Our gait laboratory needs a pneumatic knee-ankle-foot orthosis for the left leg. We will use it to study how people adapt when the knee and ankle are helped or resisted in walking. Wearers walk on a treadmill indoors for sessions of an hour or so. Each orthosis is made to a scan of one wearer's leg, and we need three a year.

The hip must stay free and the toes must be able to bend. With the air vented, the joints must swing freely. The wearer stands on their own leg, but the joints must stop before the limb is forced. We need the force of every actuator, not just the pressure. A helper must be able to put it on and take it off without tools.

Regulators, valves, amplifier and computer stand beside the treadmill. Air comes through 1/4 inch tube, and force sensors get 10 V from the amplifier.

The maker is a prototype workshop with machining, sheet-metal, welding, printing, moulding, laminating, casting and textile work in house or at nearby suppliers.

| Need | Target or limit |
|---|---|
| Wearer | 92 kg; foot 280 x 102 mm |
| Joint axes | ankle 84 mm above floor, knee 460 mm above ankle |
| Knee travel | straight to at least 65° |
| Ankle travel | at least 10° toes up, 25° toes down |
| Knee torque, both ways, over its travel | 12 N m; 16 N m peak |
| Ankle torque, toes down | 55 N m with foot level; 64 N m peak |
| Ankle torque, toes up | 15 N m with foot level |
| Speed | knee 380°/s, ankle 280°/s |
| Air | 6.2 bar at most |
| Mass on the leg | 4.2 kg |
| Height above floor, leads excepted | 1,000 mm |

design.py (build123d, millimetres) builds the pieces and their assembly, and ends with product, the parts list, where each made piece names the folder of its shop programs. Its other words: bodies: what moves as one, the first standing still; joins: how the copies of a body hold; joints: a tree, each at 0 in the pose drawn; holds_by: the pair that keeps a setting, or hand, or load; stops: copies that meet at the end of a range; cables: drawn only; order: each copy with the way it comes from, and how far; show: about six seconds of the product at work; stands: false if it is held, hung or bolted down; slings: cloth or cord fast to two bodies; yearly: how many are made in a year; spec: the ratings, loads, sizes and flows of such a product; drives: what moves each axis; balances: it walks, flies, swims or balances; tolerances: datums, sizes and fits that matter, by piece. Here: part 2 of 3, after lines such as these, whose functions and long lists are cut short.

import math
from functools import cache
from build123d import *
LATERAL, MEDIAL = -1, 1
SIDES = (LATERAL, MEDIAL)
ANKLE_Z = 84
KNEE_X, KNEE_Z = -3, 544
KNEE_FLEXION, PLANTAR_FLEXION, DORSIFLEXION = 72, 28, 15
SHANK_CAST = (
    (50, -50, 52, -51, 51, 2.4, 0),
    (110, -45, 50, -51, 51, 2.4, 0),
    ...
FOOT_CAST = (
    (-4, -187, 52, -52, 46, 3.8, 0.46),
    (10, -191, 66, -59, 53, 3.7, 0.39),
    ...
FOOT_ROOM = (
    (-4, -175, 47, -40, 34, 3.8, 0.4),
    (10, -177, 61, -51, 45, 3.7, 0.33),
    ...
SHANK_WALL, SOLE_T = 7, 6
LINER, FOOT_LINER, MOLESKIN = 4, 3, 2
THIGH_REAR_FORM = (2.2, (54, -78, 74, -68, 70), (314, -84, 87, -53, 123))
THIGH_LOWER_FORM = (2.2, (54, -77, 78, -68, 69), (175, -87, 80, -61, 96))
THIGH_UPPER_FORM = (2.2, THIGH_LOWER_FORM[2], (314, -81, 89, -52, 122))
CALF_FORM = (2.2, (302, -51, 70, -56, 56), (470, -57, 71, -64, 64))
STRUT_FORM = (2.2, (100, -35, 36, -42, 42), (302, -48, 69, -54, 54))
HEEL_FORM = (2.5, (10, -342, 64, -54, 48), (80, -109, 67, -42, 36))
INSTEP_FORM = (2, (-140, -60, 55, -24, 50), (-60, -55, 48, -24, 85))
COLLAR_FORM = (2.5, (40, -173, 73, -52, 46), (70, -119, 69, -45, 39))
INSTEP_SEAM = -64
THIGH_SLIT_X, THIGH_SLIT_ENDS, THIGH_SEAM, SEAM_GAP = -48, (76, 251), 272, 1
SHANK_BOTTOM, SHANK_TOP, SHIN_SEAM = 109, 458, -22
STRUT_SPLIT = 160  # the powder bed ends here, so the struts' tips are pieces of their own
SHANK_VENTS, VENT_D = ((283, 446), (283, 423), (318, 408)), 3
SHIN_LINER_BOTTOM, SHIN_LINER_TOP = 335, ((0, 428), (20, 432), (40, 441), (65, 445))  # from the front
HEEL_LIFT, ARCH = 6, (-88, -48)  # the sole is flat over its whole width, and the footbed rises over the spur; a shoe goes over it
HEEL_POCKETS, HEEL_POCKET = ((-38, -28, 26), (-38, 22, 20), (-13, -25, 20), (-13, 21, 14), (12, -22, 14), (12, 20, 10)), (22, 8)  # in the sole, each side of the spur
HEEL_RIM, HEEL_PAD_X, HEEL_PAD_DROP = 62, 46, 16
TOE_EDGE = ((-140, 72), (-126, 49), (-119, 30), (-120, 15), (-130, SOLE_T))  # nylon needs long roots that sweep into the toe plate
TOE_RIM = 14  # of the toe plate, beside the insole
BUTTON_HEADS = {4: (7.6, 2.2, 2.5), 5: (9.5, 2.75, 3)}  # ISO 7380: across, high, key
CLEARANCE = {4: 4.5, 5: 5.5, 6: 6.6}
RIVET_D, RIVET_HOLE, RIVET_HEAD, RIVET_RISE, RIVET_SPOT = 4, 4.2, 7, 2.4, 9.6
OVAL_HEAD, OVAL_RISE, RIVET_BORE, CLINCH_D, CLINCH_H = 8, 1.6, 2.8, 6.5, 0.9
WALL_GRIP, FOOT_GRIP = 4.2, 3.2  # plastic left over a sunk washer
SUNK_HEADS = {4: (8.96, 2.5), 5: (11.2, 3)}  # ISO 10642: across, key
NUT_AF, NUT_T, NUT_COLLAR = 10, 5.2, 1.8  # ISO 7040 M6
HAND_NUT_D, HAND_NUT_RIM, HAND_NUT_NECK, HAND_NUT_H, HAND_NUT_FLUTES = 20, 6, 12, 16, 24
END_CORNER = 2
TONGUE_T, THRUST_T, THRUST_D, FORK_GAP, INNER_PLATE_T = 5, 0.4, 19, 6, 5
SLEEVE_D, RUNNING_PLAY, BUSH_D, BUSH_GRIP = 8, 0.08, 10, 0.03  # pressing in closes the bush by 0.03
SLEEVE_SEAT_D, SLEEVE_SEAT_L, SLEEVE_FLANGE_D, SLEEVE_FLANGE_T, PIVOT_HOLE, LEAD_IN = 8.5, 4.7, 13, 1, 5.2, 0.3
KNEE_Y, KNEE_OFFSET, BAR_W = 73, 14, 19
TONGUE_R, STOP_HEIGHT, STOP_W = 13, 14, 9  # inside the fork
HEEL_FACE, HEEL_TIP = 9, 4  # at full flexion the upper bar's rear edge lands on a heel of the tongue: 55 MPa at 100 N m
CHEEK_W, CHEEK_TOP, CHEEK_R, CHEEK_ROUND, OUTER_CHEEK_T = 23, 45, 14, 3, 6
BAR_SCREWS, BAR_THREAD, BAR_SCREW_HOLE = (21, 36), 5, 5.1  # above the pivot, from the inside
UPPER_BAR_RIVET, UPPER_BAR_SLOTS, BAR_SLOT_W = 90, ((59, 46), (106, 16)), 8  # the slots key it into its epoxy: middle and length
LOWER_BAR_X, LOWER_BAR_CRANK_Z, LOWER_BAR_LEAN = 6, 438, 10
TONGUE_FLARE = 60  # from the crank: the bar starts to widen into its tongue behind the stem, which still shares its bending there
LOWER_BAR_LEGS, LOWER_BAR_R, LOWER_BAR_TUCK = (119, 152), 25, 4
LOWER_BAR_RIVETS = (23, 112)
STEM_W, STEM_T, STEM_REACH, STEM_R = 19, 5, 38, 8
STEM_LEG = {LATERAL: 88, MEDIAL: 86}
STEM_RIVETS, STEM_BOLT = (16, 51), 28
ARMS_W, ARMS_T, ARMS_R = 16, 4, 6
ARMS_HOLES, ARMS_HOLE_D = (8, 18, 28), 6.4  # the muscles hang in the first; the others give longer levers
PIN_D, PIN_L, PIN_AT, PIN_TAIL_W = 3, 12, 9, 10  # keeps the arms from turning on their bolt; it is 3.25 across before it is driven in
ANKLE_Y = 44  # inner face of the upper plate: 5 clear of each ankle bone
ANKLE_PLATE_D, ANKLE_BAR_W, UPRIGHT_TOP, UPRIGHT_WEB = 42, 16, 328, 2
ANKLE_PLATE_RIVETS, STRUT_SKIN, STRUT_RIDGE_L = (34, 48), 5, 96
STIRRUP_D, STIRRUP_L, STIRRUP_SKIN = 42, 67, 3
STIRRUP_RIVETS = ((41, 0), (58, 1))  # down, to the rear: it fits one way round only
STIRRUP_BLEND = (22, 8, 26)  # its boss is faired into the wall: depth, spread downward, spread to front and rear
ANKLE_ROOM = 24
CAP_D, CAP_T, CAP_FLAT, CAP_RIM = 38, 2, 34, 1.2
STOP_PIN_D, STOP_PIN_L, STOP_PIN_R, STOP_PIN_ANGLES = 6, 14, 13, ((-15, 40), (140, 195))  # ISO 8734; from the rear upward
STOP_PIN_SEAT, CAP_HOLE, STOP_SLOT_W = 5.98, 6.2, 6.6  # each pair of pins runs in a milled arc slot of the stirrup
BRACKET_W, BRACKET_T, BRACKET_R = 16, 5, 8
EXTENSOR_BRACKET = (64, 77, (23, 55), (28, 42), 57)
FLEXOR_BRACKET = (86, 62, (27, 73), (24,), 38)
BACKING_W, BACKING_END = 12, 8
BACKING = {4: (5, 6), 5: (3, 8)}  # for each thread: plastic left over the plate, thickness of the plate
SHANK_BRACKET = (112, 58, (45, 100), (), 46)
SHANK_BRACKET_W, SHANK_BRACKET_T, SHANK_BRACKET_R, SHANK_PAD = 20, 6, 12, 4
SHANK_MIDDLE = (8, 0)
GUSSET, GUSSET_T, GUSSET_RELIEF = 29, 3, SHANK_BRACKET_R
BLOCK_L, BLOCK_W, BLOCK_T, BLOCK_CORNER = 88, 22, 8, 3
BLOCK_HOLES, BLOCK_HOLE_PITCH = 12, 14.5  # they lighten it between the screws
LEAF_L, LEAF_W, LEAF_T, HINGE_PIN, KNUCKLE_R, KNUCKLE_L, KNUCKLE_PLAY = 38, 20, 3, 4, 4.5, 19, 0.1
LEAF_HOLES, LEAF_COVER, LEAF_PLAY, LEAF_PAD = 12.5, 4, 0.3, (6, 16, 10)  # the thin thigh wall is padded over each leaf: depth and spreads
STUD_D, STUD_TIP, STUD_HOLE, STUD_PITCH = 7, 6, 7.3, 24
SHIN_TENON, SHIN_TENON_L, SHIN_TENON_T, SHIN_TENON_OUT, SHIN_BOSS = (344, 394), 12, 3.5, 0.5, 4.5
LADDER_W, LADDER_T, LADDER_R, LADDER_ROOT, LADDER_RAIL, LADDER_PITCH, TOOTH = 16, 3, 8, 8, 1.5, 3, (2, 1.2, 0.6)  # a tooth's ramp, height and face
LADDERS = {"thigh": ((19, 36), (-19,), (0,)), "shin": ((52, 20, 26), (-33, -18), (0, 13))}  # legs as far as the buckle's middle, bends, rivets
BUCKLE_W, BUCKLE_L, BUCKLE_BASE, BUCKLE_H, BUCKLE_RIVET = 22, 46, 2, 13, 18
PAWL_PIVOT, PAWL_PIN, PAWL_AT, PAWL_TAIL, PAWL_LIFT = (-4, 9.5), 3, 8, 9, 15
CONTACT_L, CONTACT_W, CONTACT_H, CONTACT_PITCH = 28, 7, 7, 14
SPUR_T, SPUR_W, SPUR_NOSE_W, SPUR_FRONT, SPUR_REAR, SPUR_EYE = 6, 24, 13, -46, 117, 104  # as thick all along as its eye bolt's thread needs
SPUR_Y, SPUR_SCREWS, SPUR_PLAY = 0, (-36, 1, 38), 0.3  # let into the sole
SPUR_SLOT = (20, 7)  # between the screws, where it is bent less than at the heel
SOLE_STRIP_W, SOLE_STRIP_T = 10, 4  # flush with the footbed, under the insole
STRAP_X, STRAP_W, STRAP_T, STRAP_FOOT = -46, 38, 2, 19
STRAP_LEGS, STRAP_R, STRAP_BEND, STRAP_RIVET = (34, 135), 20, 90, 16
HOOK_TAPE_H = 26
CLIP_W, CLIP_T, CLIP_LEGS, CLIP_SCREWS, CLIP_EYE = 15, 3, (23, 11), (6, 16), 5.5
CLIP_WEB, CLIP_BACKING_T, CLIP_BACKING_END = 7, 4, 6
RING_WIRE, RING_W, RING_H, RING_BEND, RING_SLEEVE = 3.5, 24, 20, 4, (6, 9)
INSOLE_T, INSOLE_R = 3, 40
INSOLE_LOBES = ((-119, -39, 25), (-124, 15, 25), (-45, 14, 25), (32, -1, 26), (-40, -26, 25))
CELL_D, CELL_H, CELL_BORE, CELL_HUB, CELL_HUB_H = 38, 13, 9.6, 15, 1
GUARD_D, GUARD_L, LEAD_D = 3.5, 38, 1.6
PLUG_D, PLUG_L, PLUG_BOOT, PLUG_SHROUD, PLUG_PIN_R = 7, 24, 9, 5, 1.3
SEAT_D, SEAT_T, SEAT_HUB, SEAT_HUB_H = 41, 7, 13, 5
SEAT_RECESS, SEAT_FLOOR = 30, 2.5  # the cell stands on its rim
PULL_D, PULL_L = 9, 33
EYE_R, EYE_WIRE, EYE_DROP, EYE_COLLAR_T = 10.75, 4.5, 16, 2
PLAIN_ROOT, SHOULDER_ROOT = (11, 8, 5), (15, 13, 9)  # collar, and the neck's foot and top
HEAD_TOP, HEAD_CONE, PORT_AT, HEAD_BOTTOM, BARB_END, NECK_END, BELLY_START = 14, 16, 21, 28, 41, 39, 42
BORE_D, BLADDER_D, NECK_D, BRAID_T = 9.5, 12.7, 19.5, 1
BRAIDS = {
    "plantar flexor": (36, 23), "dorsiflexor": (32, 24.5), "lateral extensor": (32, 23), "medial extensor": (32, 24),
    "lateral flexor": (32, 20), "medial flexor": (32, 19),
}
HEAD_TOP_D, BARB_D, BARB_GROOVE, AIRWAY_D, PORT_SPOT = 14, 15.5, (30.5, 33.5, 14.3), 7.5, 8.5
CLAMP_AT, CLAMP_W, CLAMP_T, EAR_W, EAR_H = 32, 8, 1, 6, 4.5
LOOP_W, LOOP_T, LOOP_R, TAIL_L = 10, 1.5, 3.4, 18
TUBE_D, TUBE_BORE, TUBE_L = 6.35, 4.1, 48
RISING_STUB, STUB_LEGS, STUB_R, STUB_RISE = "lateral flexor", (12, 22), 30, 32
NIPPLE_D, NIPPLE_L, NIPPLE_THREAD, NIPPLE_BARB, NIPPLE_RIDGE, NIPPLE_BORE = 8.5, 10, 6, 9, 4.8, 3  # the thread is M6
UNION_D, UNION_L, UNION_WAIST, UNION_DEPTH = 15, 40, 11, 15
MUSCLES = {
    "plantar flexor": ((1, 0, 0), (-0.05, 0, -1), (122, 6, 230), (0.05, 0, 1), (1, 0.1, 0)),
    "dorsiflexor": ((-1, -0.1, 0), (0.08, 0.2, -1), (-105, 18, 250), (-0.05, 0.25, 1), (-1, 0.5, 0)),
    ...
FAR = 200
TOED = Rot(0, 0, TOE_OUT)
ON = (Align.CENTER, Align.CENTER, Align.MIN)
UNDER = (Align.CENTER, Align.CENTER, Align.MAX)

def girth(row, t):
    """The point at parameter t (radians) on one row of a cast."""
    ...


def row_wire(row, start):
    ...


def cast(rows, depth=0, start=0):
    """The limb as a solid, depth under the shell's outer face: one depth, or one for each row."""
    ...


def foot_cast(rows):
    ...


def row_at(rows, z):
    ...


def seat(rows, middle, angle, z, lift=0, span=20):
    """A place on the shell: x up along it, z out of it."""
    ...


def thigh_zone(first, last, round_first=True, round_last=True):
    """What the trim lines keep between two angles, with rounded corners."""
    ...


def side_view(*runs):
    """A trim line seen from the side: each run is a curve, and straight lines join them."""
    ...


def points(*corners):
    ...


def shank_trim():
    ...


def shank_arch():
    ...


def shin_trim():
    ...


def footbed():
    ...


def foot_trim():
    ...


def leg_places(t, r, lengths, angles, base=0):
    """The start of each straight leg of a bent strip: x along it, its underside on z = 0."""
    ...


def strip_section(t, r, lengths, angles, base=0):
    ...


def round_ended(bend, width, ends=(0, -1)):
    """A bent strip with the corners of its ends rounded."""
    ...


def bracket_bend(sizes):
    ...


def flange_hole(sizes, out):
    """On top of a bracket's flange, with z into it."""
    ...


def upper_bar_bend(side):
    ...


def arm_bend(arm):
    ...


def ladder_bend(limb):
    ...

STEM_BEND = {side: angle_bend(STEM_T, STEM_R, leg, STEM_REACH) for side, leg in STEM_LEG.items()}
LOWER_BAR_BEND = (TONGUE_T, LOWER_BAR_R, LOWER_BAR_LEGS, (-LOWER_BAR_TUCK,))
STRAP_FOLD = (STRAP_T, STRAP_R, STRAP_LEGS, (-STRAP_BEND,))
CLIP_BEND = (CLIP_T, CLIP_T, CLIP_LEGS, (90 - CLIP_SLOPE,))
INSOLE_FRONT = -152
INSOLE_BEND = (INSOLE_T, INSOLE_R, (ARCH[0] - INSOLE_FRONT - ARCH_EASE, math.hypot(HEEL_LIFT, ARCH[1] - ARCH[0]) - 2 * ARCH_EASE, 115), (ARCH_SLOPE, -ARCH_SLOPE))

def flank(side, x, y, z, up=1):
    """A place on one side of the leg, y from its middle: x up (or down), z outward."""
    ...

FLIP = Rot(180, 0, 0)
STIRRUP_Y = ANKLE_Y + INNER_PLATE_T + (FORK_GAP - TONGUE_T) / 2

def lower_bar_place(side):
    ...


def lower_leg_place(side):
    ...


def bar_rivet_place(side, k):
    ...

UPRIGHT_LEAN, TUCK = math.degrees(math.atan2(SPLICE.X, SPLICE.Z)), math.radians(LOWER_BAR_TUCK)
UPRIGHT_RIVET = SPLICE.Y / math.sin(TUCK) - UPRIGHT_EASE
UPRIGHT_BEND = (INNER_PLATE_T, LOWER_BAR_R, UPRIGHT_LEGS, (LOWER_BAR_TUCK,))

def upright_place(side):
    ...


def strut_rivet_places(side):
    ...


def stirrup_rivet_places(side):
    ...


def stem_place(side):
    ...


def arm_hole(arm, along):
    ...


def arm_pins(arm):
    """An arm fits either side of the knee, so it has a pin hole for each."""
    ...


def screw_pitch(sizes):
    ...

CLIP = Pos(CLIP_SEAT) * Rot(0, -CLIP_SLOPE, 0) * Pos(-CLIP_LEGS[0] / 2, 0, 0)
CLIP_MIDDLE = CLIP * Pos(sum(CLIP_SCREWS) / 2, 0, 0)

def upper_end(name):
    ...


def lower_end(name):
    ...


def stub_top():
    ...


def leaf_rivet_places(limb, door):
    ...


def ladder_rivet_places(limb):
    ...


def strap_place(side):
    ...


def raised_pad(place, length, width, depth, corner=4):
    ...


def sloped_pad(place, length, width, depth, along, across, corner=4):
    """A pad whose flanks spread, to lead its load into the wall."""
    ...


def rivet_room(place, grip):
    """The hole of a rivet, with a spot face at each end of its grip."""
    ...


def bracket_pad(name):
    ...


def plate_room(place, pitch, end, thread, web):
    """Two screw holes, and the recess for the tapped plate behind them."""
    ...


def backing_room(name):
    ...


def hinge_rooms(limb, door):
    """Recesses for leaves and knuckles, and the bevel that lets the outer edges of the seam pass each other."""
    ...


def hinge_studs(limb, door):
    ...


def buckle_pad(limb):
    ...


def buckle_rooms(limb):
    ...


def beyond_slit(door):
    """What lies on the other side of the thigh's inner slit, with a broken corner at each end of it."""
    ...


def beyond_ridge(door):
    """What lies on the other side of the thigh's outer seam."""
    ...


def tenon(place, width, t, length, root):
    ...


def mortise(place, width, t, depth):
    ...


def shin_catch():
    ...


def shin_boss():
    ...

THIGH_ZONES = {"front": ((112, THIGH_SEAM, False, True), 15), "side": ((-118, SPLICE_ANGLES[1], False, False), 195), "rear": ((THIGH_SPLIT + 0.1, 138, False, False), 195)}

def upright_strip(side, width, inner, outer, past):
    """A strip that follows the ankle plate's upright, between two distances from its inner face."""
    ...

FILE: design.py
@cache
def shank_with_struts():
    pads = [bracket_pad("plantar flexor"), buckle_pad("shin"), shin_boss()]
    rooms = [shank_arch(), backing_room("plantar flexor"), *hinge_rooms("shin", False), *buckle_rooms("shin"), mortise(*shin_catch(), SHIN_TENON_L + SEAM_GAP + 0.5)]
    rooms += [Solid.make_cylinder(VENT_D / 2, 2 * SHANK_WALL, Plane(seat(SHANK_CAST, SHANK_MIDDLE, *vent, 3) * FLIP)) for vent in SHANK_VENTS]
    for side in SIDES:
        pads.append(upright_strip(side, ANKLE_BAR_W + 5, 0, INNER_PLATE_T + UPRIGHT_WEB + 0.6, -50))
        pads.append(raised_pad(lower_leg_place(side) * Pos(LOWER_BAR_LEGS[1] / 2, 0, 1), LOWER_BAR_LEGS[1], BAR_W, SHANK_WALL, 1))
        pads.append(raised_pad(lower_bar_place(side) * Pos(LOWER_BAR_LEGS[0] - 15, 0, 1), 40, BAR_W, SHANK_WALL, 1))
        rooms.append(upright_strip(side, ANKLE_BAR_W + 0.4, -6, INNER_PLATE_T, 0.2))
        rooms += [rivet_room(place, STRUT_SKIN + 1) for place in strut_rivet_places(side)]
        rooms += [rivet_room(bar_rivet_place(side, k), TONGUE_T + WALL_GRIP) for k in (0, 1)]
        rooms.append(raised_pad(stem_place(side) * Pos(STEM_RIVETS[0] + RIVET_SPOT / 2, 0, 0), 2 * RIVET_SPOT, RIVET_SPOT, 16))  # a notch for the stem's rivet
        for place, length in zip((lower_bar_place(side), lower_leg_place(side)), LOWER_BAR_LEGS):  # the bar's flat seat
            rooms.append(raised_pad(place * Pos(length / 2, 0, TONGUE_T), length + 2, BAR_W + 5, TONGUE_T, 1))
    with BuildPart() as shell:
        add(cast(SHANK_CAST, 0, 180))
        for pad in pads:
            add(pad)
        for side in SIDES:
            with BuildSketch(Plane(upright_place(side))):
                with Locations((STRUT_RIDGE_L / 2, 0)):
                    SlotOverall(STRUT_RIDGE_L, ANKLE_BAR_W + 11)
            extrude(amount=INNER_PLATE_T + STRUT_SKIN, taper=10)
        add(cast(SHANK_CAST, SHANK_WALL, 180), mode=Mode.SUBTRACT)
        extrude(shank_trim(), FAR, both=True, mode=Mode.INTERSECT)
        for room in rooms:
            add(room, mode=Mode.SUBTRACT)
        add(hinge_studs("shin", False))
    return shell.part


def make_shank_shell():
    with BuildPart() as shell:
        add(shank_with_struts())
        split(bisect_by=Plane.XY.offset(STRUT_SPLIT))
    return shell.part


def strut_tip(side):
    with BuildPart() as tip:
        add(shank_with_struts())
        with Locations((0, side * ANKLE_Y, STRUT_SPLIT)):
            Box(FAR, ANKLE_Y, FAR, align=UNDER, mode=Mode.INTERSECT)
    return tip.part


def make_lateral_strut_tip():
    return strut_tip(LATERAL)


def make_medial_strut_tip():
    return strut_tip(MEDIAL)


def make_shin_plate():
    rivets, pitch = ladder_rivet_places("shin"), LADDERS["shin"][2][-1]
    root = rivets[0] * Pos(pitch / 2, 0, 0)
    with BuildPart() as shell:
        add(cast(SHANK_CAST))
        for pad in (bracket_pad("dorsiflexor"), shin_boss(), raised_pad(root, 2 * LADDER_ROOT + pitch, LADDER_W + 2, SHANK_WALL + 2)):
            add(pad)
        add(cast(SHANK_CAST, SHANK_WALL), mode=Mode.SUBTRACT)
        extrude(shin_trim(), FAR, both=True, mode=Mode.INTERSECT)
        flat = raised_pad(root * Pos(0, 0, 5), 8 * LADDER_ROOT, LADDER_W + 4, 5)
        for room in [backing_room("dorsiflexor"), *hinge_rooms("shin", True), flat, *[rivet_room(place, WALL_GRIP) for place in rivets]]:
            add(room, mode=Mode.SUBTRACT)
        add([tenon(*shin_catch(), SHIN_TENON_L, SEAM_GAP + 2), *hinge_studs("shin", True)])
    return shell.part


def ankle_room():
    return Solid.make_cylinder(ANKLE_ROOM, 2 * FAR, Plane((0, -FAR, ANKLE_Z), z_dir=(0, 1, 0)))


def stirrup_channel(side):
    return raised_pad(flank(side, 0, STIRRUP_Y + TONGUE_T, ANKLE_Z - STIRRUP_L / 2), STIRRUP_L + 1, ANKLE_BAR_W + 0.4, 18, 1)


def make_foot_section():
    with BuildPart() as room:
        add(foot_cast(FOOT_ROOM))
        extrude(footbed(), FAR, both=True, mode=Mode.INTERSECT)
    with BuildPart() as shell:
        add(foot_cast(FOOT_CAST))
        add(raised_pad(CLIP * Pos(CLIP_LEGS[0] / 2, 0, 0), CLIP_LEGS[0] + 7, CLIP_W + 9, 8))
        for side in SIDES:
            add(sloped_pad(flank(side, 0, STIRRUP_Y + TONGUE_T + STIRRUP_SKIN, ANKLE_Z - STIRRUP_L / 2), STIRRUP_L + 8, ANKLE_BAR_W + 10, *STIRRUP_BLEND, corner=8))
            add(raised_pad(strap_place(side) * Pos(STRAP_RIVET, 0, 0), HOOK_TAPE_H - 2, STRAP_W - 6, 10))
        add(room.part, mode=Mode.SUBTRACT)
        extrude(foot_trim(), FAR, both=True, mode=Mode.INTERSECT)
        with BuildSketch(Plane.XY.offset(-1)):  # the toe plate is trimmed to the insole
            with Locations((INSOLE_LOBES[0][0], 0)):
                Rectangle(FAR, 2 * FAR, align=(Align.MAX, Align.CENTER))
            add(belt_round([(x - 1, y + k * TOE_RIM, r) for (x, y, r), k in zip(INSOLE_LOBES, (-1, 1, 1, 0, -1))]), mode=Mode.SUBTRACT)
        extrude(amount=TOE_EDGE[-2][1] + 1, mode=Mode.SUBTRACT)
        with BuildSketch(Plane.XY.offset(SPUR_T)):
            with Locations((0, SPUR_Y)):
                add(spur_outline())
            offset(amount=SPUR_PLAY)
        extrude(amount=-SPUR_T - 1, mode=Mode.SUBTRACT)
        rooms = [ankle_room(), raised_pad(Pos(SPUR_SCREWS[1], SPUR_Y, SOLE_STRIP_Z + 5), SOLE_STRIP_L + 0.6, SOLE_STRIP_W + 0.6, 5)]
        rooms += [Solid.make_cylinder(CLEARANCE[4] / 2, 15, Plane.XY.shift_origin((x, SPUR_Y, 0))) for x in SPUR_SCREWS]
        rooms += [raised_pad(Pos(x, y, HEEL_POCKET[1]), HEEL_POCKET[0], width, HEEL_POCKET[1], 3) for x, y, width in HEEL_POCKETS]
        rooms.append(plate_room(CLIP_MIDDLE, CLIP_SCREWS[1] - CLIP_SCREWS[0], CLIP_BACKING_END, 4, CLIP_WEB))
        for side in SIDES:
            rooms += [stirrup_channel(side), rivet_room(strap_place(side) * Pos(STRAP_RIVET, 0, 0), FOOT_GRIP)]
            rooms += [rivet_room(place, STIRRUP_SKIN + 1) for place in stirrup_rivet_places(side)]
        for room in rooms:
            add(room, mode=Mode.SUBTRACT)
    return shell.part


SOLE_STRIP_Z = HEEL_LIFT + SOLE_T - SOLE_STRIP_T
SOLE_STRIP_L = SPUR_SCREWS[-1] - SPUR_SCREWS[0] + 2 * BACKING_END


# ---------------------------------------------------------------- liners

# Form, its place, the angles between which it is rolled, and the thickness inward
LINERS = {
    "thigh rear": (THIGH_REAR_FORM, Location(), -118, 138, LINER),
    "thigh lower": (THIGH_LOWER_FORM, Location(), 116, 270, LINER), "thigh upper": (THIGH_UPPER_FORM, Location(), 114, 270, LINER),
    "calf": (CALF_FORM, Location(), -128, 128, LINER), "shin": (CALF_FORM, Location(), 114, 246, LINER),
    "lateral strut": (STRUT_FORM, Location(), -138, -22, LINER), "medial strut": (STRUT_FORM, Location(), 22, 138, LINER),
    "heel": (HEEL_FORM, TOED, -110, 110, FOOT_LINER), "instep": (INSTEP_FORM, TOED * Location(Plane.YZ), -30, 210, FOOT_LINER),
    "collar": (COLLAR_FORM, TOED, -56, 56, -MOLESKIN),
}


def ruling(name, share):
    """A straight line of a liner, that share of the way round it. It joins the points at which the two rows run the same way."""
    (n, *rows), place, first, last, _ = LINERS[name]
    turn, ends = math.radians(first + (last - first) * share), []
    for z, x0, x1, y0, y1 in rows:
        along = math.cos(turn) * ((x1 - x0) / (rows[1][2] - rows[1][1])) ** (1 / (n - 1))
        across = math.sin(turn) * ((y1 - y0) / (rows[1][4] - rows[1][3])) ** (1 / (n - 1))
        t = math.atan2(*(math.copysign(abs(v) ** (n / 2), v) for v in (across, along)))
        ends.append((place * Pos(girth((z, x0, x1, y0, y1, n, 0), t))).position)
    return ends


def through(sketch):
    return Solid.extrude(sketch.face().moved(Pos(0, -FAR)), (0, 2 * FAR, 0))


def liner(name, keep, *rooms):
    rows = zip(*[ruling(name, k / 24) for k in range(25)])
    back = Face.make_surface_from_curves(*[Edge.make_spline(list(row), parameters=list(range(25))) for row in rows])
    back = back.intersect(keep).faces().sort_by(SortBy.AREA)[-1]
    for room in rooms:
        back = back.cut(room).faces().sort_by(SortBy.AREA)[-1]
    with BuildPart() as part:
        thicken(back, -LINERS[name][-1])
    return part.part


def make_thigh_rear_liner():
    over_rivet = Solid.make_cylinder(RIVET_SPOT / 2, 20, Plane(leaf_rivet_places("thigh", False)[1] * FLIP))
    return liner("thigh rear", thigh_zone(-120, 140, False, False), beyond_slit(False), beyond_ridge(False), over_rivet)


def thigh_door_liner(name):
    return liner(name, thigh_zone(*THIGH_ZONES["front"][0]), beyond_slit(True), beyond_ridge(True))


def make_thigh_lower_liner():
    return thigh_door_liner("thigh lower")


def make_thigh_upper_liner():
    return thigh_door_liner("thigh upper")


def make_calf_liner():
    return liner("calf", through(shank_trim()))


def make_lateral_strut_liner():
    return liner("lateral strut", through(shank_trim()), shank_arch())


def make_medial_strut_liner():
    return liner("medial strut", through(shank_trim()), shank_arch())


def make_shin_liner():
    with BuildPart() as outline:
        with BuildSketch(Plane.YZ.offset(SHIN_SEAM - SEAM_GAP)):
            with BuildLine():
                edge = [(-y, z) for y, z in SHIN_LINER_TOP[:0:-1]] + list(SHIN_LINER_TOP)
                Spline(*edge)
                Polyline(edge[0], (edge[0][0], SHIN_LINER_BOTTOM), (edge[-1][0], SHIN_LINER_BOTTOM), edge[-1])
            make_face()
        extrude(amount=FAR, dir=(-1, 0, 0))
    return liner("shin", outline.part)


def below_liner(end):
    """What lies under the insole's top, or beyond the seam between the foot's two liners."""
    floor = HEEL_LIFT + SOLE_T + INSOLE_T
    return through(side_view(*points((-end, -1), (end, -1), (end, FAR), (INSTEP_SEAM, FAR), (INSTEP_SEAM, floor), (-end, floor))))


def make_heel_liner():
    return liner("heel", through(foot_trim()), below_liner(-FAR), ankle_room())


def make_instep_liner():
    return liner("instep", through(foot_trim()), below_liner(FAR))


def make_ankle_pad():
    return ring(ANKLE_PLATE_D + 2, 0, FOOT_LINER, 0)


# The moleskin over the heel's rim: a crescent on top and a collar outside
def make_heel_pad():
    with BuildPart() as pad:
        with BuildSketch():
            for rows, grow, mode in ((FOOT_CAST, MOLESKIN, Mode.ADD), (FOOT_ROOM, -FOOT_LINER, Mode.SUBTRACT)):
                _, x0, x1, y0, y1, *shape = row_at(rows, HEEL_RIM)
                add(Face(row_wire((0, x0 - grow, x1 + grow, y0 - grow, y1 + grow, *shape), 180)).moved(TOED), mode=mode)
            with Locations((HEEL_PAD_X, 0)):
                Rectangle(FAR, FAR, align=(Align.MIN, Align.CENTER), mode=Mode.INTERSECT)
        extrude(amount=LINER)
    return pad.part


def make_heel_collar():
    low = HEEL_RIM - HEEL_PAD_DROP
    return liner("collar", through(side_view(*points((HEEL_PAD_X, HEEL_RIM), (90, HEEL_RIM), (90, low), (HEEL_PAD_X + 9, low)))))


def belt_round(lobes):
    """The outline drawn tight round circles (x, y, radius) that are listed clockwise."""
    touches = []
    for (x0, y0, r0), (x1, y1, r1) in zip(lobes, lobes[1:] + lobes[:1]):
        angle = math.atan2(y1 - y0, x1 - x0) + math.acos((r0 - r1) / math.hypot(x1 - x0, y1 - y0))
        touches += [(x + r * math.cos(angle), y + r * math.sin(angle)) for x, y, r in ((x0, y0, r0), (x1, y1, r1))]
    with BuildSketch() as sketch:
        Polygon(*touches[::-1], align=None)
        for x, y, r in lobes:
            with Locations((x, y)):
                Circle(r)
    return sketch.sketch


def make_insole():
    with BuildPart() as insole:
        extrude(strip_section(*INSOLE_BEND), FAR, both=True)
        extrude(belt_round([(x - INSOLE_FRONT, y, r) for x, y, r in INSOLE_LOBES]), FAR, both=True, mode=Mode.INTERSECT)
    return insole.part


# ---------------------------------------------------------------- brackets

def bracket(sizes, width, screw):
    leg, _, screws, spares, rod = sizes
    with BuildPart() as part:
        add(round_ended(bracket_bend(sizes), width))
        with Locations([(leg - down, 0) for down in screws]):
            Cylinder(CLEARANCE[screw] / 2, 20, mode=Mode.SUBTRACT)
        for out in (*spares, rod):
            with Locations(flange_hole(sizes, out)):
                Cylinder((CELL_BORE if out == rod else CLEARANCE[5]) / 2, 14, mode=Mode.SUBTRACT)
    return part.part


def make_extensor_bracket():
    return bracket(EXTENSOR_BRACKET, BRACKET_W, 4)


def make_flexor_bracket():
    return bracket(FLEXOR_BRACKET, BRACKET_W, 4)


def make_shank_bracket():
    return bracket(SHANK_BRACKET, SHANK_BRACKET_W, 5)


def make_gusset():
    with BuildPart() as part:
        with BuildSketch():
            Polygon((GUSSET_RELIEF, 0), (GUSSET, 0), (GUSSET, 2), (2, GUSSET), (0, GUSSET), (0, GUSSET_RELIEF), align=None)
        extrude(amount=GUSSET_T)
    return part.part


def make_bracket_block():
    with BuildPart() as part:
        with BuildSketch():
            RectangleRounded(BLOCK_L, BLOCK_W, BLOCK_CORNER)
            with GridLocations(screw_pitch(SHANK_BRACKET), 1, 2, 1):
                Circle(CLEARANCE[5] / 2, mode=Mode.SUBTRACT)
            with GridLocations(BLOCK_HOLE_PITCH, 1, 3, 1):
                Circle(BLOCK_HOLES / 2, mode=Mode.SUBTRACT)
        extrude(amount=BLOCK_T)
    return part.part


def tapped_plate(pitch, count, thread, width, t, end=BACKING_END):
    with BuildPart() as part:
        with BuildSketch():
            RectangleRounded(pitch * (count - 1) + 2 * end, width, 4)
            with GridLocations(pitch, 1, count, 1):
                Circle(thread / 2, mode=Mode.SUBTRACT)
        extrude(amount=t)
    return part.part


def make_extensor_backing_plate():
    return tapped_plate(screw_pitch(EXTENSOR_BRACKET), 2, 4, BACKING_W, BACKING[4][1])


def make_flexor_backing_plate():
    return tapped_plate(screw_pitch(FLEXOR_BRACKET), 2, 4, BACKING_W, BACKING[4][1])


def make_shank_backing_plate():
    return tapped_plate(screw_pitch(SHANK_BRACKET), 2, 5, BACKING_W, BACKING[5][1])


def make_clip_backing_plate():
    return tapped_plate(CLIP_SCREWS[1] - CLIP_SCREWS[0], 2, 4, BACKING_W, CLIP_BACKING_T, CLIP_BACKING_END)


# ---------------------------------------------------------------- knee

def upper_bar(side):
    with BuildPart() as part:
        extrude(strip_section(*upper_bar_bend(side)), BAR_W / 2, both=True)
        with Locations(leg_places(*upper_bar_bend(side))[1] * Pos(UPPER_BAR_RIVET, 0, 0)):
            Cylinder(RIVET_HOLE / 2, 20, mode=Mode.SUBTRACT)
        with Locations([(up - STOP_HEIGHT, 0) for up in BAR_SCREWS]):
            Cylinder(BAR_SCREW_HOLE / 2, 20, mode=Mode.SUBTRACT)
        with BuildSketch(Plane(leg_places(*upper_bar_bend(side))[1])):
            for middle, length in UPPER_BAR_SLOTS:
                with Locations((middle, 0)):
                    SlotOverall(length, BAR_SLOT_W)
        extrude(amount=FORK_GAP, mode=Mode.SUBTRACT)
    return part.part


def make_lateral_upper_bar():
    return upper_bar(LATERAL)


def make_medial_upper_bar():
    return upper_bar(MEDIAL)


def cheek_outline(hand=1):
    """About the pivot, y up; the bar lies toward -x times hand."""
    with BuildSketch() as sketch:
        x, r = -hand * KNEE_OFFSET, CHEEK_W / 2
        add(belt_round([(0, 0, CHEEK_R), (x, 6, r), (x, 14, r)][::hand]))
        with Locations((x, (6 + CHEEK_TOP - r) / 2)):
            SlotCenterToCenter(CHEEK_TOP - r - 6, CHEEK_W, rotation=90)
        fillet(sketch.vertices().filter_by(lambda v: 14 < v.Y < CHEEK_TOP - r - 1 and abs(v.X - x - hand * r) < 0.01), 8)
    return sketch.sketch


def cheek_screws(hand):
    return [(-hand * KNEE_OFFSET, up) for up in BAR_SCREWS]


def outer_cheek(hand):
    with BuildPart() as part:
        extrude(cheek_outline(hand), OUTER_CHEEK_T, dir=(0, 0, 1))
        fillet(part.edges().group_by(Axis.Z)[-1], CHEEK_ROUND)
        Cylinder(PIVOT_HOLE / 2, 20, mode=Mode.SUBTRACT)
        with Locations(cheek_screws(hand)):
            Cylinder(BAR_THREAD / 2, 20, mode=Mode.SUBTRACT)
    return part.part


def make_lateral_knee_head():
    return outer_cheek(1)


def make_medial_knee_head():
    return outer_cheek(-1)


def inner_cheek(hand):
    with BuildPart() as part:
        extrude(cheek_outline(hand), INNER_PLATE_T, dir=(0, 0, 1))
        Cylinder(SLEEVE_SEAT_D / 2, 20, mode=Mode.SUBTRACT)
        with Locations([Pos(x, y) * FLIP for x, y in cheek_screws(hand)]):
            CounterSinkHole(CLEARANCE[BAR_THREAD] / 2, SUNK_HEADS[BAR_THREAD][0] / 2, counter_sink_angle=90)
    return part.part


def make_lateral_knee_cheek():
    return inner_cheek(1)


def make_medial_knee_cheek():
    return inner_cheek(-1)


def lower_bar_point(side, x, z):
    """A point of the leg's side view, on the lower bar."""
    return KNEE_Z - z, -side * (x - LOWER_BAR_X)


def stem_point(along, across=0):
    lean = math.radians(LOWER_BAR_LEAN)
    return LOWER_BAR_X - along * math.sin(lean) + across * math.cos(lean), LOWER_BAR_CRANK_Z + along * math.cos(lean) + across * math.sin(lean)


def flexed_point(behind, up):
    """A point behind the upper bar's rear edge, as that lies at full flexion."""
    point = (Rot(0, KNEE_FLEXION, 0) * Pos(BAR_W / 2 - KNEE_OFFSET + behind, 0, up)).position
    return KNEE_X + point.X, KNEE_Z + point.Z


def lower_bar_outline(side, length):
    """Strip, crank and tongue, with the nose that stops the knee at straight and the heel that stops it bent."""
    heel = [flexed_point(TONGUE_R + HEEL_TIP, 6), flexed_point(HEEL_TIP, STOP_HEIGHT + HEEL_FACE), flexed_point(0, STOP_HEIGHT + HEEL_FACE), flexed_point(0, 6)]
    half, nose = BAR_W / 2, KNEE_X - KNEE_OFFSET - BAR_W / 2
    kink = half * math.tan(math.radians(LOWER_BAR_LEAN / 2))
    corners = [
        (LOWER_BAR_X - half, KNEE_Z - length), (LOWER_BAR_X + half, KNEE_Z - length), (LOWER_BAR_X + half, LOWER_BAR_CRANK_Z + kink),
        stem_point(TONGUE_FLARE, half), *heel, (KNEE_X, KNEE_Z + 8), (nose + STOP_W + 2, KNEE_Z + 8), (nose + STOP_W, KNEE_Z + STOP_HEIGHT), (nose, KNEE_Z + STOP_HEIGHT),
        (nose, KNEE_Z - 6), stem_point(TONGUE_FLARE, -half), (LOWER_BAR_X - half, LOWER_BAR_CRANK_Z - kink),
    ]
    with BuildSketch() as sketch:
        Polygon(*[lower_bar_point(side, *corner) for corner in corners][::-side], align=None)
        with Locations(lower_bar_point(side, KNEE_X, KNEE_Z)):
            Circle(TONGUE_R)
    return sketch.sketch


def lower_bar(side):
    with BuildPart() as part:
        extrude(strip_section(*LOWER_BAR_BEND), FAR, both=True)
        Box(FAR, FAR, TONGUE_T, align=(Align.MAX, Align.CENTER, Align.MIN))
        extrude(lower_bar_outline(side, 2 * FAR), FAR, both=True, mode=Mode.INTERSECT)
        with Locations(lower_bar_point(side, KNEE_X, KNEE_Z)):
            Cylinder(BUSH_D / 2, 20, mode=Mode.SUBTRACT)
        with Locations([lower_bar_point(side, *stem_point(along)) for along in STEM_RIVETS]):
            Cylinder(RIVET_HOLE / 2, 20, mode=Mode.SUBTRACT)
        with Locations([leg_places(*LOWER_BAR_BEND)[1] * Pos(down, 0, 0) for down in LOWER_BAR_RIVETS]):
            Cylinder(RIVET_HOLE / 2, 20, mode=Mode.SUBTRACT)
    return part.part


def make_lateral_lower_bar():
    return lower_bar(LATERAL)


def make_medial_lower_bar():
    return lower_bar(MEDIAL)


def stem_pin(side):
    """Under the stem's flange."""
    return Pos(STEM_LEG[side] - STEM_T, 0, STEM_BOLT - PIN_AT) * Rot(0, 90, 0)


def anchor_stem(side):
    with BuildPart() as part:
        add(round_ended(STEM_BEND[side], STEM_W))
        with Locations([(along, 0) for along in STEM_RIVETS]):
            Cylinder(RIVET_HOLE / 2, 20, mode=Mode.SUBTRACT)
        with Locations(Pos(STEM_LEG[side], 0, STEM_BOLT) * Rot(0, 90, 0)):
            Cylinder(ARMS_HOLE_D / 2, 20, mode=Mode.SUBTRACT)
        with Locations(stem_pin(side)):
            Cylinder(PIN_D / 2, 20, mode=Mode.SUBTRACT)
    return part.part


def make_lateral_anchor_stem():
    return anchor_stem(LATERAL)


def make_medial_anchor_stem():
    return anchor_stem(MEDIAL)


def anchor_arm(arm):
    with BuildPart() as part:
        Cylinder(ARMS_W / 2, ARMS_T, align=ON)
        add(round_ended(arm_bend(arm), ARMS_W, [-1]))
        with BuildSketch():
            with Locations([pin * Pos(-PIN_AT / 2, 0) for pin in arm_pins(arm)]):
                SlotCenterToCenter(PIN_AT, PIN_TAIL_W)
        extrude(amount=ARMS_T)
        with Locations(arm_pins(arm)):
            Cylinder(PIN_D / 2, 20, mode=Mode.SUBTRACT)
        with Locations(Location(), *[arm_hole(arm, along) for along in ARMS_HOLES]):
            Cylinder(ARMS_HOLE_D / 2, 9, mode=Mode.SUBTRACT)
    return part.part


def make_front_anchor_arm():
    return anchor_arm("front")


def make_rear_anchor_arm():
    return anchor_arm("rear")


# ---------------------------------------------------------------- ankle and pivots

def leaf_outline(head, length):
    with BuildSketch() as sketch:
        Circle(head / 2)
        Rectangle(length, ANKLE_BAR_W, align=(Align.MIN, Align.CENTER))
        fillet(sketch.vertices().filter_by(lambda v: v.X > 0 and abs(v.Y) > 1), 3)
    return sketch.sketch


def stop_pins():
    return [(STOP_PIN_R * math.sin(math.radians(a)), STOP_PIN_R * math.cos(math.radians(a))) for pair in STOP_PIN_ANGLES for a in pair]


def upright_holes():
    return [Pos(up, 0) for up in ANKLE_PLATE_RIVETS] + [leg_places(*UPRIGHT_BEND)[1] * Pos(UPRIGHT_RIVET, 0)]


def make_ankle_plate():
    with BuildPart() as part:
        add(round_ended(UPRIGHT_BEND, ANKLE_BAR_W, [-1]))
        extrude(leaf_outline(ANKLE_PLATE_D, ANKLE_PLATE_D), INNER_PLATE_T)
        Cylinder(SLEEVE_SEAT_D / 2, 20, mode=Mode.SUBTRACT)
        with Locations(stop_pins()):
            Cylinder(STOP_PIN_SEAT / 2, 20, mode=Mode.SUBTRACT)
        with Locations([place * FLIP for place in upright_holes()]):  # the rivets are flared flush, toward the leg
            CounterSinkHole(RIVET_HOLE / 2, CLINCH_D / 2, 2 * INNER_PLATE_T, 90)
    return part.part


def make_stirrup():
    slack = math.degrees((STOP_SLOT_W - STOP_PIN_D) / 2 / STOP_PIN_R)
    with BuildPart() as part:
        with BuildSketch():
            add(leaf_outline(STIRRUP_D, STIRRUP_L))
            Circle(BUSH_D / 2, mode=Mode.SUBTRACT)
            with Locations(*STIRRUP_RIVETS):
                Circle(RIVET_HOLE / 2, mode=Mode.SUBTRACT)
            for first, last in STOP_PIN_ANGLES:
                start, end = 90 - UPRIGHT_LEAN + first - PLANTAR_FLEXION + slack, 90 - UPRIGHT_LEAN + last + DORSIFLEXION - slack
                SlotArc(Edge.make_circle(STOP_PIN_R, start_angle=start, end_angle=end), STOP_SLOT_W, mode=Mode.SUBTRACT)
        extrude(amount=TONGUE_T)
    return part.part


def turned(*outline):
    """A round piece from its half section (radius, z)."""
    with BuildPart() as part:
        with BuildSketch(Plane.XZ):
            Polygon(*outline, align=None)
        revolve(axis=Axis.Z)
    return part.part


def make_ankle_cap():
    with BuildPart() as part:
        add(turned((PIVOT_HOLE / 2, 0), (CAP_D / 2, 0), (CAP_D / 2, CAP_RIM), (CAP_FLAT / 2, CAP_T), (PIVOT_HOLE / 2, CAP_T)))
        with Locations(stop_pins()):
            Cylinder(CAP_HOLE / 2, 20, mode=Mode.SUBTRACT)
    return part.part


def ring(outer, bore, length, edge=0.3):
    with BuildPart() as part:
        Cylinder(outer / 2, length, align=ON)
        if edge:
            chamfer(part.edges().filter_by(GeomType.CIRCLE), edge)
        if bore:
            Cylinder(bore / 2, length, align=ON, mode=Mode.SUBTRACT)
    return part.part

def make_pivot_sleeve():
    flange, grip, journal, top = SLEEVE_FLANGE_D / 2, (SLEEVE_SEAT_D + BUSH_GRIP) / 2, (SLEEVE_D - RUNNING_PLAY) / 2, INNER_PLATE_T + FORK_GAP
    return turned(
        (5 / 2, -SLEEVE_FLANGE_T), (flange - LEAD_IN, -SLEEVE_FLANGE_T), (flange, LEAD_IN - SLEEVE_FLANGE_T), (flange, 0), (grip, 0),
        (grip, SLEEVE_SEAT_L - LEAD_IN), (journal, SLEEVE_SEAT_L), (journal, top - LEAD_IN), (journal - LEAD_IN, top), (5 / 2, top),
    )


def make_pivot_bush():
    return ring(BUSH_D + BUSH_GRIP, SLEEVE_D, TONGUE_T)


def make_thrust_washer():
    return ring(THRUST_D, SLEEVE_D + 0.3, THRUST_T, 0)


# ---------------------------------------------------------------- foot fittings and closures

def spur_outline():
    with BuildSketch() as sketch:
        half = [(SPUR_FRONT, SPUR_NOSE_W / 2), (SPUR_SCREWS[-1] - 10, SPUR_W / 2), (SPUR_REAR, SPUR_W / 2)]
        Polygon(*[(x, -y) for x, y in half], *half[::-1], align=None)
        fillet(sketch.vertices().filter_by(lambda v: not SPUR_FRONT + 1 < v.X < SPUR_REAR - 1), 2)
    return sketch.sketch


def make_heel_spur():
    with BuildPart() as part:
        extrude(spur_outline(), SPUR_T, dir=(0, 0, 1))
        with Locations([Pos(x, 0, 0) * FLIP for x in SPUR_SCREWS]):
            CounterSinkHole(CLEARANCE[4] / 2, SUNK_HEADS[4][0] / 2, counter_sink_angle=90)
        with BuildSketch():
            with Locations([((a + b) / 2, 0) for a, b in zip(SPUR_SCREWS, SPUR_SCREWS[1:])]):
                SlotOverall(*SPUR_SLOT)
        extrude(amount=SPUR_T, mode=Mode.SUBTRACT)
        with Locations((SPUR_EYE, 0)):
            Cylinder(6 / 2, 20, mode=Mode.SUBTRACT)
    return part.part


def make_sole_strip():
    return tapped_plate(SPUR_SCREWS[1] - SPUR_SCREWS[0], len(SPUR_SCREWS), 4, SOLE_STRIP_W, SOLE_STRIP_T)


def make_instep_strap():
    tip = leg_places(*STRAP_FOLD)[1] * Pos(STRAP_LEGS[1] - STRAP_W / 2, 0, 0)
    with BuildPart() as part:
        extrude(strip_section(*STRAP_FOLD), STRAP_W / 2, both=True)
        with BuildSketch(Plane(tip)):
            Rectangle(STRAP_W, 2 * STRAP_W, align=(Align.MIN, Align.CENTER))
            Circle(STRAP_W / 2 + 0.02, mode=Mode.SUBTRACT)
        extrude(amount=2 * STRAP_T, both=True, mode=Mode.SUBTRACT)
        with Locations((STRAP_RIVET, 0)):
            Cylinder(RIVET_HOLE / 2, 10, mode=Mode.SUBTRACT)
    return part.part


def make_hook_tape():
    with BuildPart() as part:
        with BuildSketch():
            RectangleRounded(HOOK_TAPE_H, STRAP_W, 4)
            Circle(RIVET_HOLE / 2, mode=Mode.SUBTRACT)
        extrude(amount=STRAP_T)
    return part.part


def hinge_leaf(door):
    """The door's leaf has the middle knuckle; the other has the two outer ones and the pin."""
    with BuildPart() as part:
        with BuildSketch(Plane.YZ):
            Circle(KNUCKLE_R)
            with Locations((0, -KNUCKLE_R)):
                Rectangle(LEAF_W, LEAF_T, align=Align.MIN)
        extrude(amount=LEAF_L / 2, both=True)
        fillet(part.edges().filter_by(Axis.Z).group_by(Axis.Y)[-1], END_CORNER)
        with Locations([(end * KNUCKLE_L, 0) for end in (-1, 1)] if door else (0, 0)):
            Box(KNUCKLE_L + KNUCKLE_PLAY, 2 * KNUCKLE_R + 0.4, 4 * KNUCKLE_R, mode=Mode.SUBTRACT)
        Cylinder((HINGE_PIN + KNUCKLE_PLAY * door) / 2, LEAF_L, rotation=(0, 90, 0), mode=Mode.SUBTRACT if door else Mode.ADD)
        with Locations([(end * STUD_PITCH / 2, LEAF_HOLES) for end in (-1, 1)]):
            Cylinder(STUD_HOLE / 2, 10, mode=Mode.SUBTRACT)
        with Locations(Pos(0, LEAF_HOLES, -KNUCKLE_R) * FLIP):
            CounterSinkHole(RIVET_HOLE / 2, CLINCH_D / 2, counter_sink_angle=90)
    return part.part


def make_instep_clip():
    with BuildPart() as part:
        extrude(strip_section(*CLIP_BEND), CLIP_W / 2, both=True)
        fillet(part.edges().filter_by(Axis.Z).group_by(Axis.X)[0], 5)
        with Locations([(along, 0) for along in CLIP_SCREWS]):
            Cylinder(CLEARANCE[4] / 2, 8, mode=Mode.SUBTRACT)
        with Locations(leg_places(*CLIP_BEND)[1] * Pos(CLIP_LEGS[1] - CLIP_EYE, 0, 0)):
            Cylinder(CLIP_EYE / 2, 8, mode=Mode.SUBTRACT)
    return part.part


def make_instep_ring():
    side, top = RING_W / 2 - RING_BEND, RING_H - RING_BEND
    path = belt_round([(0, RING_BEND + 1, RING_BEND + 1), (-side, top, RING_BEND), (side, top, RING_BEND)]).wire().moved(Rot(90, 0, 0))
    with BuildPart() as part:
        with BuildSketch(Plane(path @ 0, z_dir=path % 0)):
            Circle(RING_WIRE / 2)
        sweep(path=path)
        leg = path.edges().filter_by(GeomType.LINE).sort_by(Axis.X)[-1]
        with Locations(Plane(leg @ 0.5, z_dir=leg % 0.5)):  # the sleeve over its joint
            Cylinder(RING_SLEEVE[0] / 2, RING_SLEEVE[1])
    return part.part


def ladder_strap(limb):
    bend, (ramp, high, face) = ladder_bend(limb), TOOTH
    last, caught = leg_places(*bend)[-1], LADDERS[limb][0][-1] + PAWL_AT
    with BuildPart() as notch:
        with BuildSketch(Plane.XZ):
            Polygon((-ramp, 0), (0, -high), (face, 0), align=None)
        extrude(amount=LADDER_W / 2 - LADDER_RAIL, both=True)
    with BuildPart() as part:
        add(round_ended(bend, LADDER_W))
        with Locations([last * Pos(x, 0, LADDER_T) for x in range(caught % LADDER_PITCH + LADDER_PITCH, bend[2][-1] - 2, LADDER_PITCH)]):
            add(notch.part, mode=Mode.SUBTRACT)
        with Locations([(LADDER_ROOT + along, 0) for along in LADDERS[limb][2]]):
            Cylinder(RIVET_HOLE / 2, 10, mode=Mode.SUBTRACT)
    return part.part


def make_buckle():
    """Its rivets are flared flush, so that the strap runs right through."""
    half, cheek, (x, z) = BUCKLE_L / 2, BUCKLE_RIVET - 3, PAWL_PIVOT
    with BuildPart() as part:
        with BuildSketch(Plane.XZ):
            top = [(half, BUCKLE_BASE), (cheek, 8), (x + 3, BUCKLE_H), (x - 3, BUCKLE_H), (-cheek, 6), (-half, BUCKLE_BASE)]
            Polygon((-half, 0), (half, 0), *top, align=None)
        extrude(amount=BUCKLE_W / 2, both=True)
        with Locations((0, 0, BUCKLE_BASE)):
            Box(BUCKLE_L + 2, LADDER_W + 2, BUCKLE_H, align=ON, mode=Mode.SUBTRACT)
        with Locations((x, 0, z)):
            Cylinder(PAWL_PIN / 2, BUCKLE_W, rotation=(90, 0, 0))
        with Locations([(end * BUCKLE_RIVET, 0, BUCKLE_BASE) for end in (-1, 1)]):
            CounterSinkHole(RIVET_HOLE / 2, CLINCH_D / 2, counter_sink_angle=90)
    return part.part


def make_buckle_lever():
    """The buckle's sprung pawl, in two teeth of the strap; a thumb on its tail lifts it out."""
    (x, z), (ramp, high, face) = PAWL_PIVOT, TOOTH
    crest = BUCKLE_BASE + 0.1 + LADDER_T
    teeth = [corner for at in (PAWL_AT, PAWL_AT + LADDER_PITCH) for corner in ((at - ramp + 0.3, crest + 0.2), (at, crest - high), (at + face, crest + 0.2))]
    with BuildPart() as part:
        with BuildSketch(Plane.XZ):
            Polygon(*teeth, (teeth[-1][0] + face, crest + 2.5), (x + 1, z + 2.5), (x - PAWL_TAIL, z + 4), (x - PAWL_TAIL, z + 2), (x - 1, z - 2), align=None)
            with Locations(PAWL_PIVOT):
                Circle(PAWL_PIN)
                Circle(PAWL_PIN / 2 + 0.05, mode=Mode.SUBTRACT)
        extrude(amount=LADDER_W / 2 + 0.8, both=True)
        with GridLocations(1, LADDER_W, 1, 2):  # clear of the strap's rails
            Box(BUCKLE_L, 2 * LADDER_RAIL + 2, crest + 0.3, align=ON, mode=Mode.SUBTRACT)
    return part.part


# ---------------------------------------------------------------- load cells

def make_cell_seat():
    top, floor, rim, bore = SEAT_HUB_H + SEAT_T, SEAT_HUB_H + SEAT_FLOOR, SEAT_D / 2, CELL_BORE / 2
    outside = [(bore, 0), (SEAT_HUB / 2, 0), (SEAT_HUB / 2, SEAT_HUB_H), (rim - 0.5, SEAT_HUB_H), (rim, SEAT_HUB_H + 0.5), (rim, top - 0.5), (rim - 0.5, top)]
    return turned(*outside, (SEAT_RECESS / 2, top), (SEAT_RECESS / 2, floor), (bore, floor))


def make_pull_sleeve():
    return ring(PULL_D, 6, PULL_L, 0.5)


def make_load_cell():
    rim, bore = CELL_D / 2, CELL_BORE / 2
    with BuildPart() as part:
        add(turned((bore, 0.5), (rim - 4, 0.5), (rim - 4, 0), (rim, 0), (rim, CELL_H - 0.6), (rim - 0.6, CELL_H), (CELL_HUB / 2, CELL_H), (CELL_HUB / 2, CELL_H + CELL_HUB_H), (bore, CELL_H + CELL_HUB_H)))
        with Locations(Pos(rim - 1, 0, CELL_H / 2) * Rot(0, 90, 0)):  # the lead's spring guard
            Cylinder(GUARD_D / 2, GUARD_L + 1, align=ON)
            Cylinder(GUARD_D / 2 + 1, 4, align=ON)
    return part.part


def door_contact():
    """The case of a door's reed switch, and of its magnet."""
    with BuildPart() as part:
        Box(CONTACT_W, CONTACT_L, CONTACT_H, align=ON)
        fillet(part.edges().filter_by(Axis.Z), 1)
    return part.part


def make_lead_plug(pins=4):
    rim, floor = PLUG_D / 2, PLUG_L - PLUG_SHROUD
    with BuildPart() as part:
        add(turned((0, 0), (LEAD_D, 0), (rim, PLUG_BOOT), (rim, PLUG_L), (rim - 0.8, PLUG_L), (rim - 0.8, floor), (0, floor)))
        with Locations((0, 0, floor)):
            with PolarLocations(PLUG_PIN_R, pins, 45):
                Cylinder(0.4, PLUG_SHROUD - 1, align=ON)
            with Locations((rim - 1, 0)):  # its key
                Box(1, 1, PLUG_SHROUD, align=ON)
    return part.part


def eye_bolt(shank, root=PLAIN_ROOT):
    collar, foot, top = root
    with BuildPart() as part:
        Cylinder(6 / 2, shank, align=ON)
        Cylinder(collar / 2, EYE_COLLAR_T, align=UNDER)
        with Locations((0, 0, -EYE_COLLAR_T)):
            Cone(top / 2, foot / 2, EYE_WIRE, align=UNDER)
        with Locations((0, 0, -EYE_DROP)):
            Torus(EYE_R, EYE_WIRE / 2, rotation=(90, 0, -90))
    return part.part


# ---------------------------------------------------------------- muscles

def plug_outline():
    start, end, root = BARB_GROOVE
    return [
        (HEAD_TOP_D / 2, -HEAD_TOP), (NECK_D / 2, -HEAD_CONE), (NECK_D / 2, -HEAD_BOTTOM), (BARB_D / 2, -HEAD_BOTTOM),
        (BARB_D / 2, -start), (root / 2, -start), (root / 2, -end), (BARB_D / 2, -end), (BARB_D / 2, 5 - BARB_END), (BORE_D / 2, -BARB_END),
    ]


AIRWAY_TOP, PORT_DEPTH = PORT_AT - 2, PORT_SPOT + 1


def make_end_plug():
    bore = [(0, 0.3 * AIRWAY_D - AIRWAY_TOP), (AIRWAY_D / 2, -AIRWAY_TOP), (AIRWAY_D / 2, -BARB_END)]
    return turned(*bore, *plug_outline()[::-1], (0, -HEAD_TOP))


def make_inlet_plug():
    with BuildPart() as part:
        add(make_end_plug())
        with Locations(Pos(PORT_SPOT, 0, -PORT_AT) * Rot(0, 90, 0)):
            Cylinder((NIPPLE_D + 0.5) / 2, 5, align=ON, mode=Mode.SUBTRACT)
            Cylinder(6 / 2, PORT_DEPTH, align=UNDER, mode=Mode.SUBTRACT)
    return part.part


def muscle_path(name):
    top, bottom = (Plane(end * Pos(0, 0, -BELLY_START)) for end in (upper_end(name), lower_end(name)))
    return Edge.make_spline([top.origin, Vector(MUSCLES[name][2]), bottom.origin], [-top.z_dir, bottom.z_dir])


def muscle(name):
    """Latex bladder inside its slack braid; the two lie tight on each other at the necks."""
    path, braid = muscle_path(name), BRAIDS[name][1]
    over_barb = [(BARB_D / 2, -HEAD_BOTTOM), (BARB_D / 2, 5 - BARB_END), (BORE_D / 2, -BARB_END), (BORE_D / 2, -BELLY_START)]
    neck = turned((braid / 2, -BELLY_START), (NECK_D / 2, -NECK_END), (NECK_D / 2, -HEAD_BOTTOM), *over_barb)
    with BuildPart() as part:
        for outer, bore in ((braid, braid - 2 * BRAID_T), (BLADDER_D, BORE_D)):
            with BuildSketch(Plane(path @ 0, z_dir=path % 0)):
                Circle(outer / 2)
                Circle(bore / 2, mode=Mode.SUBTRACT)
            sweep(path=path)
        with Locations(upper_end(name), lower_end(name)):
            add(neck)
        with Locations([end * Pos(0, braid / 2, -BELLY_START - 2) for end in (upper_end(name), lower_end(name))]):  # the open weave
            Box(1, 3.5 * BRAID_T, 1, mode=Mode.SUBTRACT)
    return part.part


def make_braid_loop():
    """The braid's end, led through the eye and folded back under the clamp."""
    neck, top, fold = NECK_D / 2, CLAMP_AT - CLAMP_W / 2 - 2, CLAMP_AT + CLAMP_W / 2
    with BuildPart() as part:
        with BuildSketch(Plane.YZ):
            for grow, mode in ((LOOP_T, Mode.ADD), (0, Mode.SUBTRACT)):
                with Locations((0, -EYE_R)):
                    Circle(LOOP_R + grow, mode=mode)
                half = [(neck - 1.5 + 1.7 * grow, -top - 1), (neck - 1.5 + 1.7 * grow, 1 - HEAD_CONE + grow), (LOOP_R * 0.7 + grow * 0.7, LOOP_R * 0.7 - EYE_R + grow * 0.7)]
                Polygon(*half, *[(-y, z) for y, z in half[::-1]], align=None, mode=mode)
        extrude(amount=LOOP_W / 2, both=True)
        with Locations((0, 0, -top)):
            Cylinder(neck + BRAID_T, CLAMP_W + 4, align=UNDER)
        with BuildSketch(Plane.YZ):
            tail = [(neck, -fold - 1), (neck + 2.5, -BELLY_START), (neck + 3.5, -fold - TAIL_L)]
            Polygon(*tail, *[(y + LOOP_T, z) for y, z in tail[::-1]], align=None)
        extrude(amount=LOOP_W / 2 + 1, both=True)
        add(turned((0, -fold - 3), (neck, -fold - 3), (neck, -HEAD_CONE), (HEAD_TOP_D / 2, -HEAD_TOP), (0, -HEAD_TOP)), mode=Mode.SUBTRACT)
    return part.part


def make_ear_clamp():
    bore = NECK_D / 2 + BRAID_T
    with BuildPart() as part:
        with BuildSketch():
            Circle(bore + CLAMP_T)
            RectangleRounded(2 * (bore + CLAMP_T + EAR_H), EAR_W, 1.5)
            Circle(bore, mode=Mode.SUBTRACT)
            with GridLocations(2 * bore + CLAMP_T + EAR_H, 1, 2, 1):  # the ears, pinched shut at their throats
                RectangleRounded(EAR_H - CLAMP_T, EAR_W - 2 * CLAMP_T, 1, mode=Mode.SUBTRACT)
        extrude(amount=CLAMP_W / 2, both=True)
    return part.part


def make_nipple():
    bore, stem, tip = NIPPLE_BORE / 2, TUBE_BORE / 2 + 0.02, NIPPLE_L + NIPPLE_BARB
    body = [(bore, -NIPPLE_THREAD), (6 / 2, -NIPPLE_THREAD), (6 / 2, 0), (NIPPLE_D / 2, 0), (NIPPLE_D / 2, NIPPLE_L - 3), (TUBE_D / 2, NIPPLE_L)]
    return turned(*body, (stem, NIPPLE_L), (stem, tip - 3), (NIPPLE_RIDGE / 2, tip - 3), (bore + 0.3, tip), (bore, tip))


def make_rising_air_stub():
    with BuildPart() as part:
        with BuildLine():
            start, end = (0, 0, STUB_LEGS[0]), (stub_top() * Pos(0, 0, -STUB_LEGS[1])).position
            Line((0, 0, 0), start)
            TangentArc(start, end, tangent=(0, 0, 1))
            Line(end, stub_top().position)
        with BuildSketch():
            Circle(TUBE_D / 2)
            Circle(TUBE_BORE / 2, mode=Mode.SUBTRACT)
        sweep()
    return part.part


def make_union():
    half = [(TUBE_BORE / 2, UNION_DEPTH), (TUBE_D / 2, UNION_DEPTH), (TUBE_D / 2, 0), (5.5, 0), (5.5, 1.2), (4.2, 1.2), (4.2, 2.2), (UNION_D / 2 - 0.8, 2.2), (UNION_D / 2, 3), (UNION_D / 2, UNION_DEPTH - 1), (UNION_WAIST / 2, UNION_DEPTH + 1)]
    return turned(*half, *[(r, UNION_L - z) for r, z in half[::-1]])


# ---------------------------------------------------------------- standard parts

def domed(d, length, across, high, rim, crown):
    with BuildPart() as part:
        with BuildSketch(Plane.XZ):
            with BuildLine():
                Polyline((crown / 2, high), (0, high), (0, -length), (d / 2 - 0.5, -length), (d / 2, 0.5 - length), (d / 2, 0), (across / 2, 0), (across / 2, rim))
                RadiusArc((crown / 2, high), (across / 2, rim), across * 0.55)
            make_face()
        revolve(axis=Axis.Z)
    return part.part


def button_screw(d, length):
    across, high, key = BUTTON_HEADS[d]
    with BuildPart() as part:
        add(domed(d, length, across, high, 0.15 * high, 0.4 * across))
        with BuildSketch(Plane.XY.offset(high)):
            RegularPolygon(key / 2, 6, major_radius=False)
        extrude(amount=-0.6 * high, mode=Mode.SUBTRACT)
    return part.part


def make_pull_screw():
    with BuildPart() as part:
        add(domed(6, 12, 12, 4.6, 2, 6.5))
        with Locations((0, 0, 4.6)):
            for turn in (0, 90):
                Box(6, 1.2, 5, rotation=(0, 0, turn), mode=Mode.SUBTRACT)
    return part.part


def sunk_screw(d, length):
    across, key = SUNK_HEADS[d]
    with BuildPart() as part:
        add(turned((0, -length), (d / 2, -length), (d / 2, (d - across) / 2), (across / 2, 0), (0, 0)))
        with BuildSketch():
            RegularPolygon(key / 2, 6, major_radius=False)
        extrude(amount=-0.45 * d, mode=Mode.SUBTRACT)
    return part.part


def make_hand_nut():
    with BuildPart() as part:
        Cylinder(HAND_NUT_NECK / 2, HAND_NUT_H, align=ON)
        with BuildSketch(Plane.XY.offset(HAND_NUT_H)):
            Circle(HAND_NUT_D / 2)
            with PolarLocations(HAND_NUT_D / 2, HAND_NUT_FLUTES):
                Rectangle(1, 1, rotation=45, mode=Mode.SUBTRACT)
        extrude(amount=-HAND_NUT_RIM)
        Cylinder(6 / 2, HAND_NUT_H, align=ON, mode=Mode.SUBTRACT)
    return part.part


def hexagon(t, bore=0, shank=0):
    with BuildPart() as part:
        with BuildSketch():
            RegularPolygon(NUT_AF / 2, 6, major_radius=False)
        extrude(amount=t)
        add(turned((0, 0), (NUT_AF / 2, 0), (NUT_AF / 2 + 1, 0.6), (NUT_AF / 2 + 1, t - 0.6), (NUT_AF / 2, t), (0, t)), mode=Mode.INTERSECT)
        if bore:
            add(turned((0, t), (4.7, t), (4.7, t + NUT_COLLAR - 0.7), (4, t + NUT_COLLAR), (0, t + NUT_COLLAR)))
            Cylinder(bore / 2, 4 * t, mode=Mode.SUBTRACT)
        if shank:
            Cylinder(6 / 2, shank, align=UNDER)
    return part.part
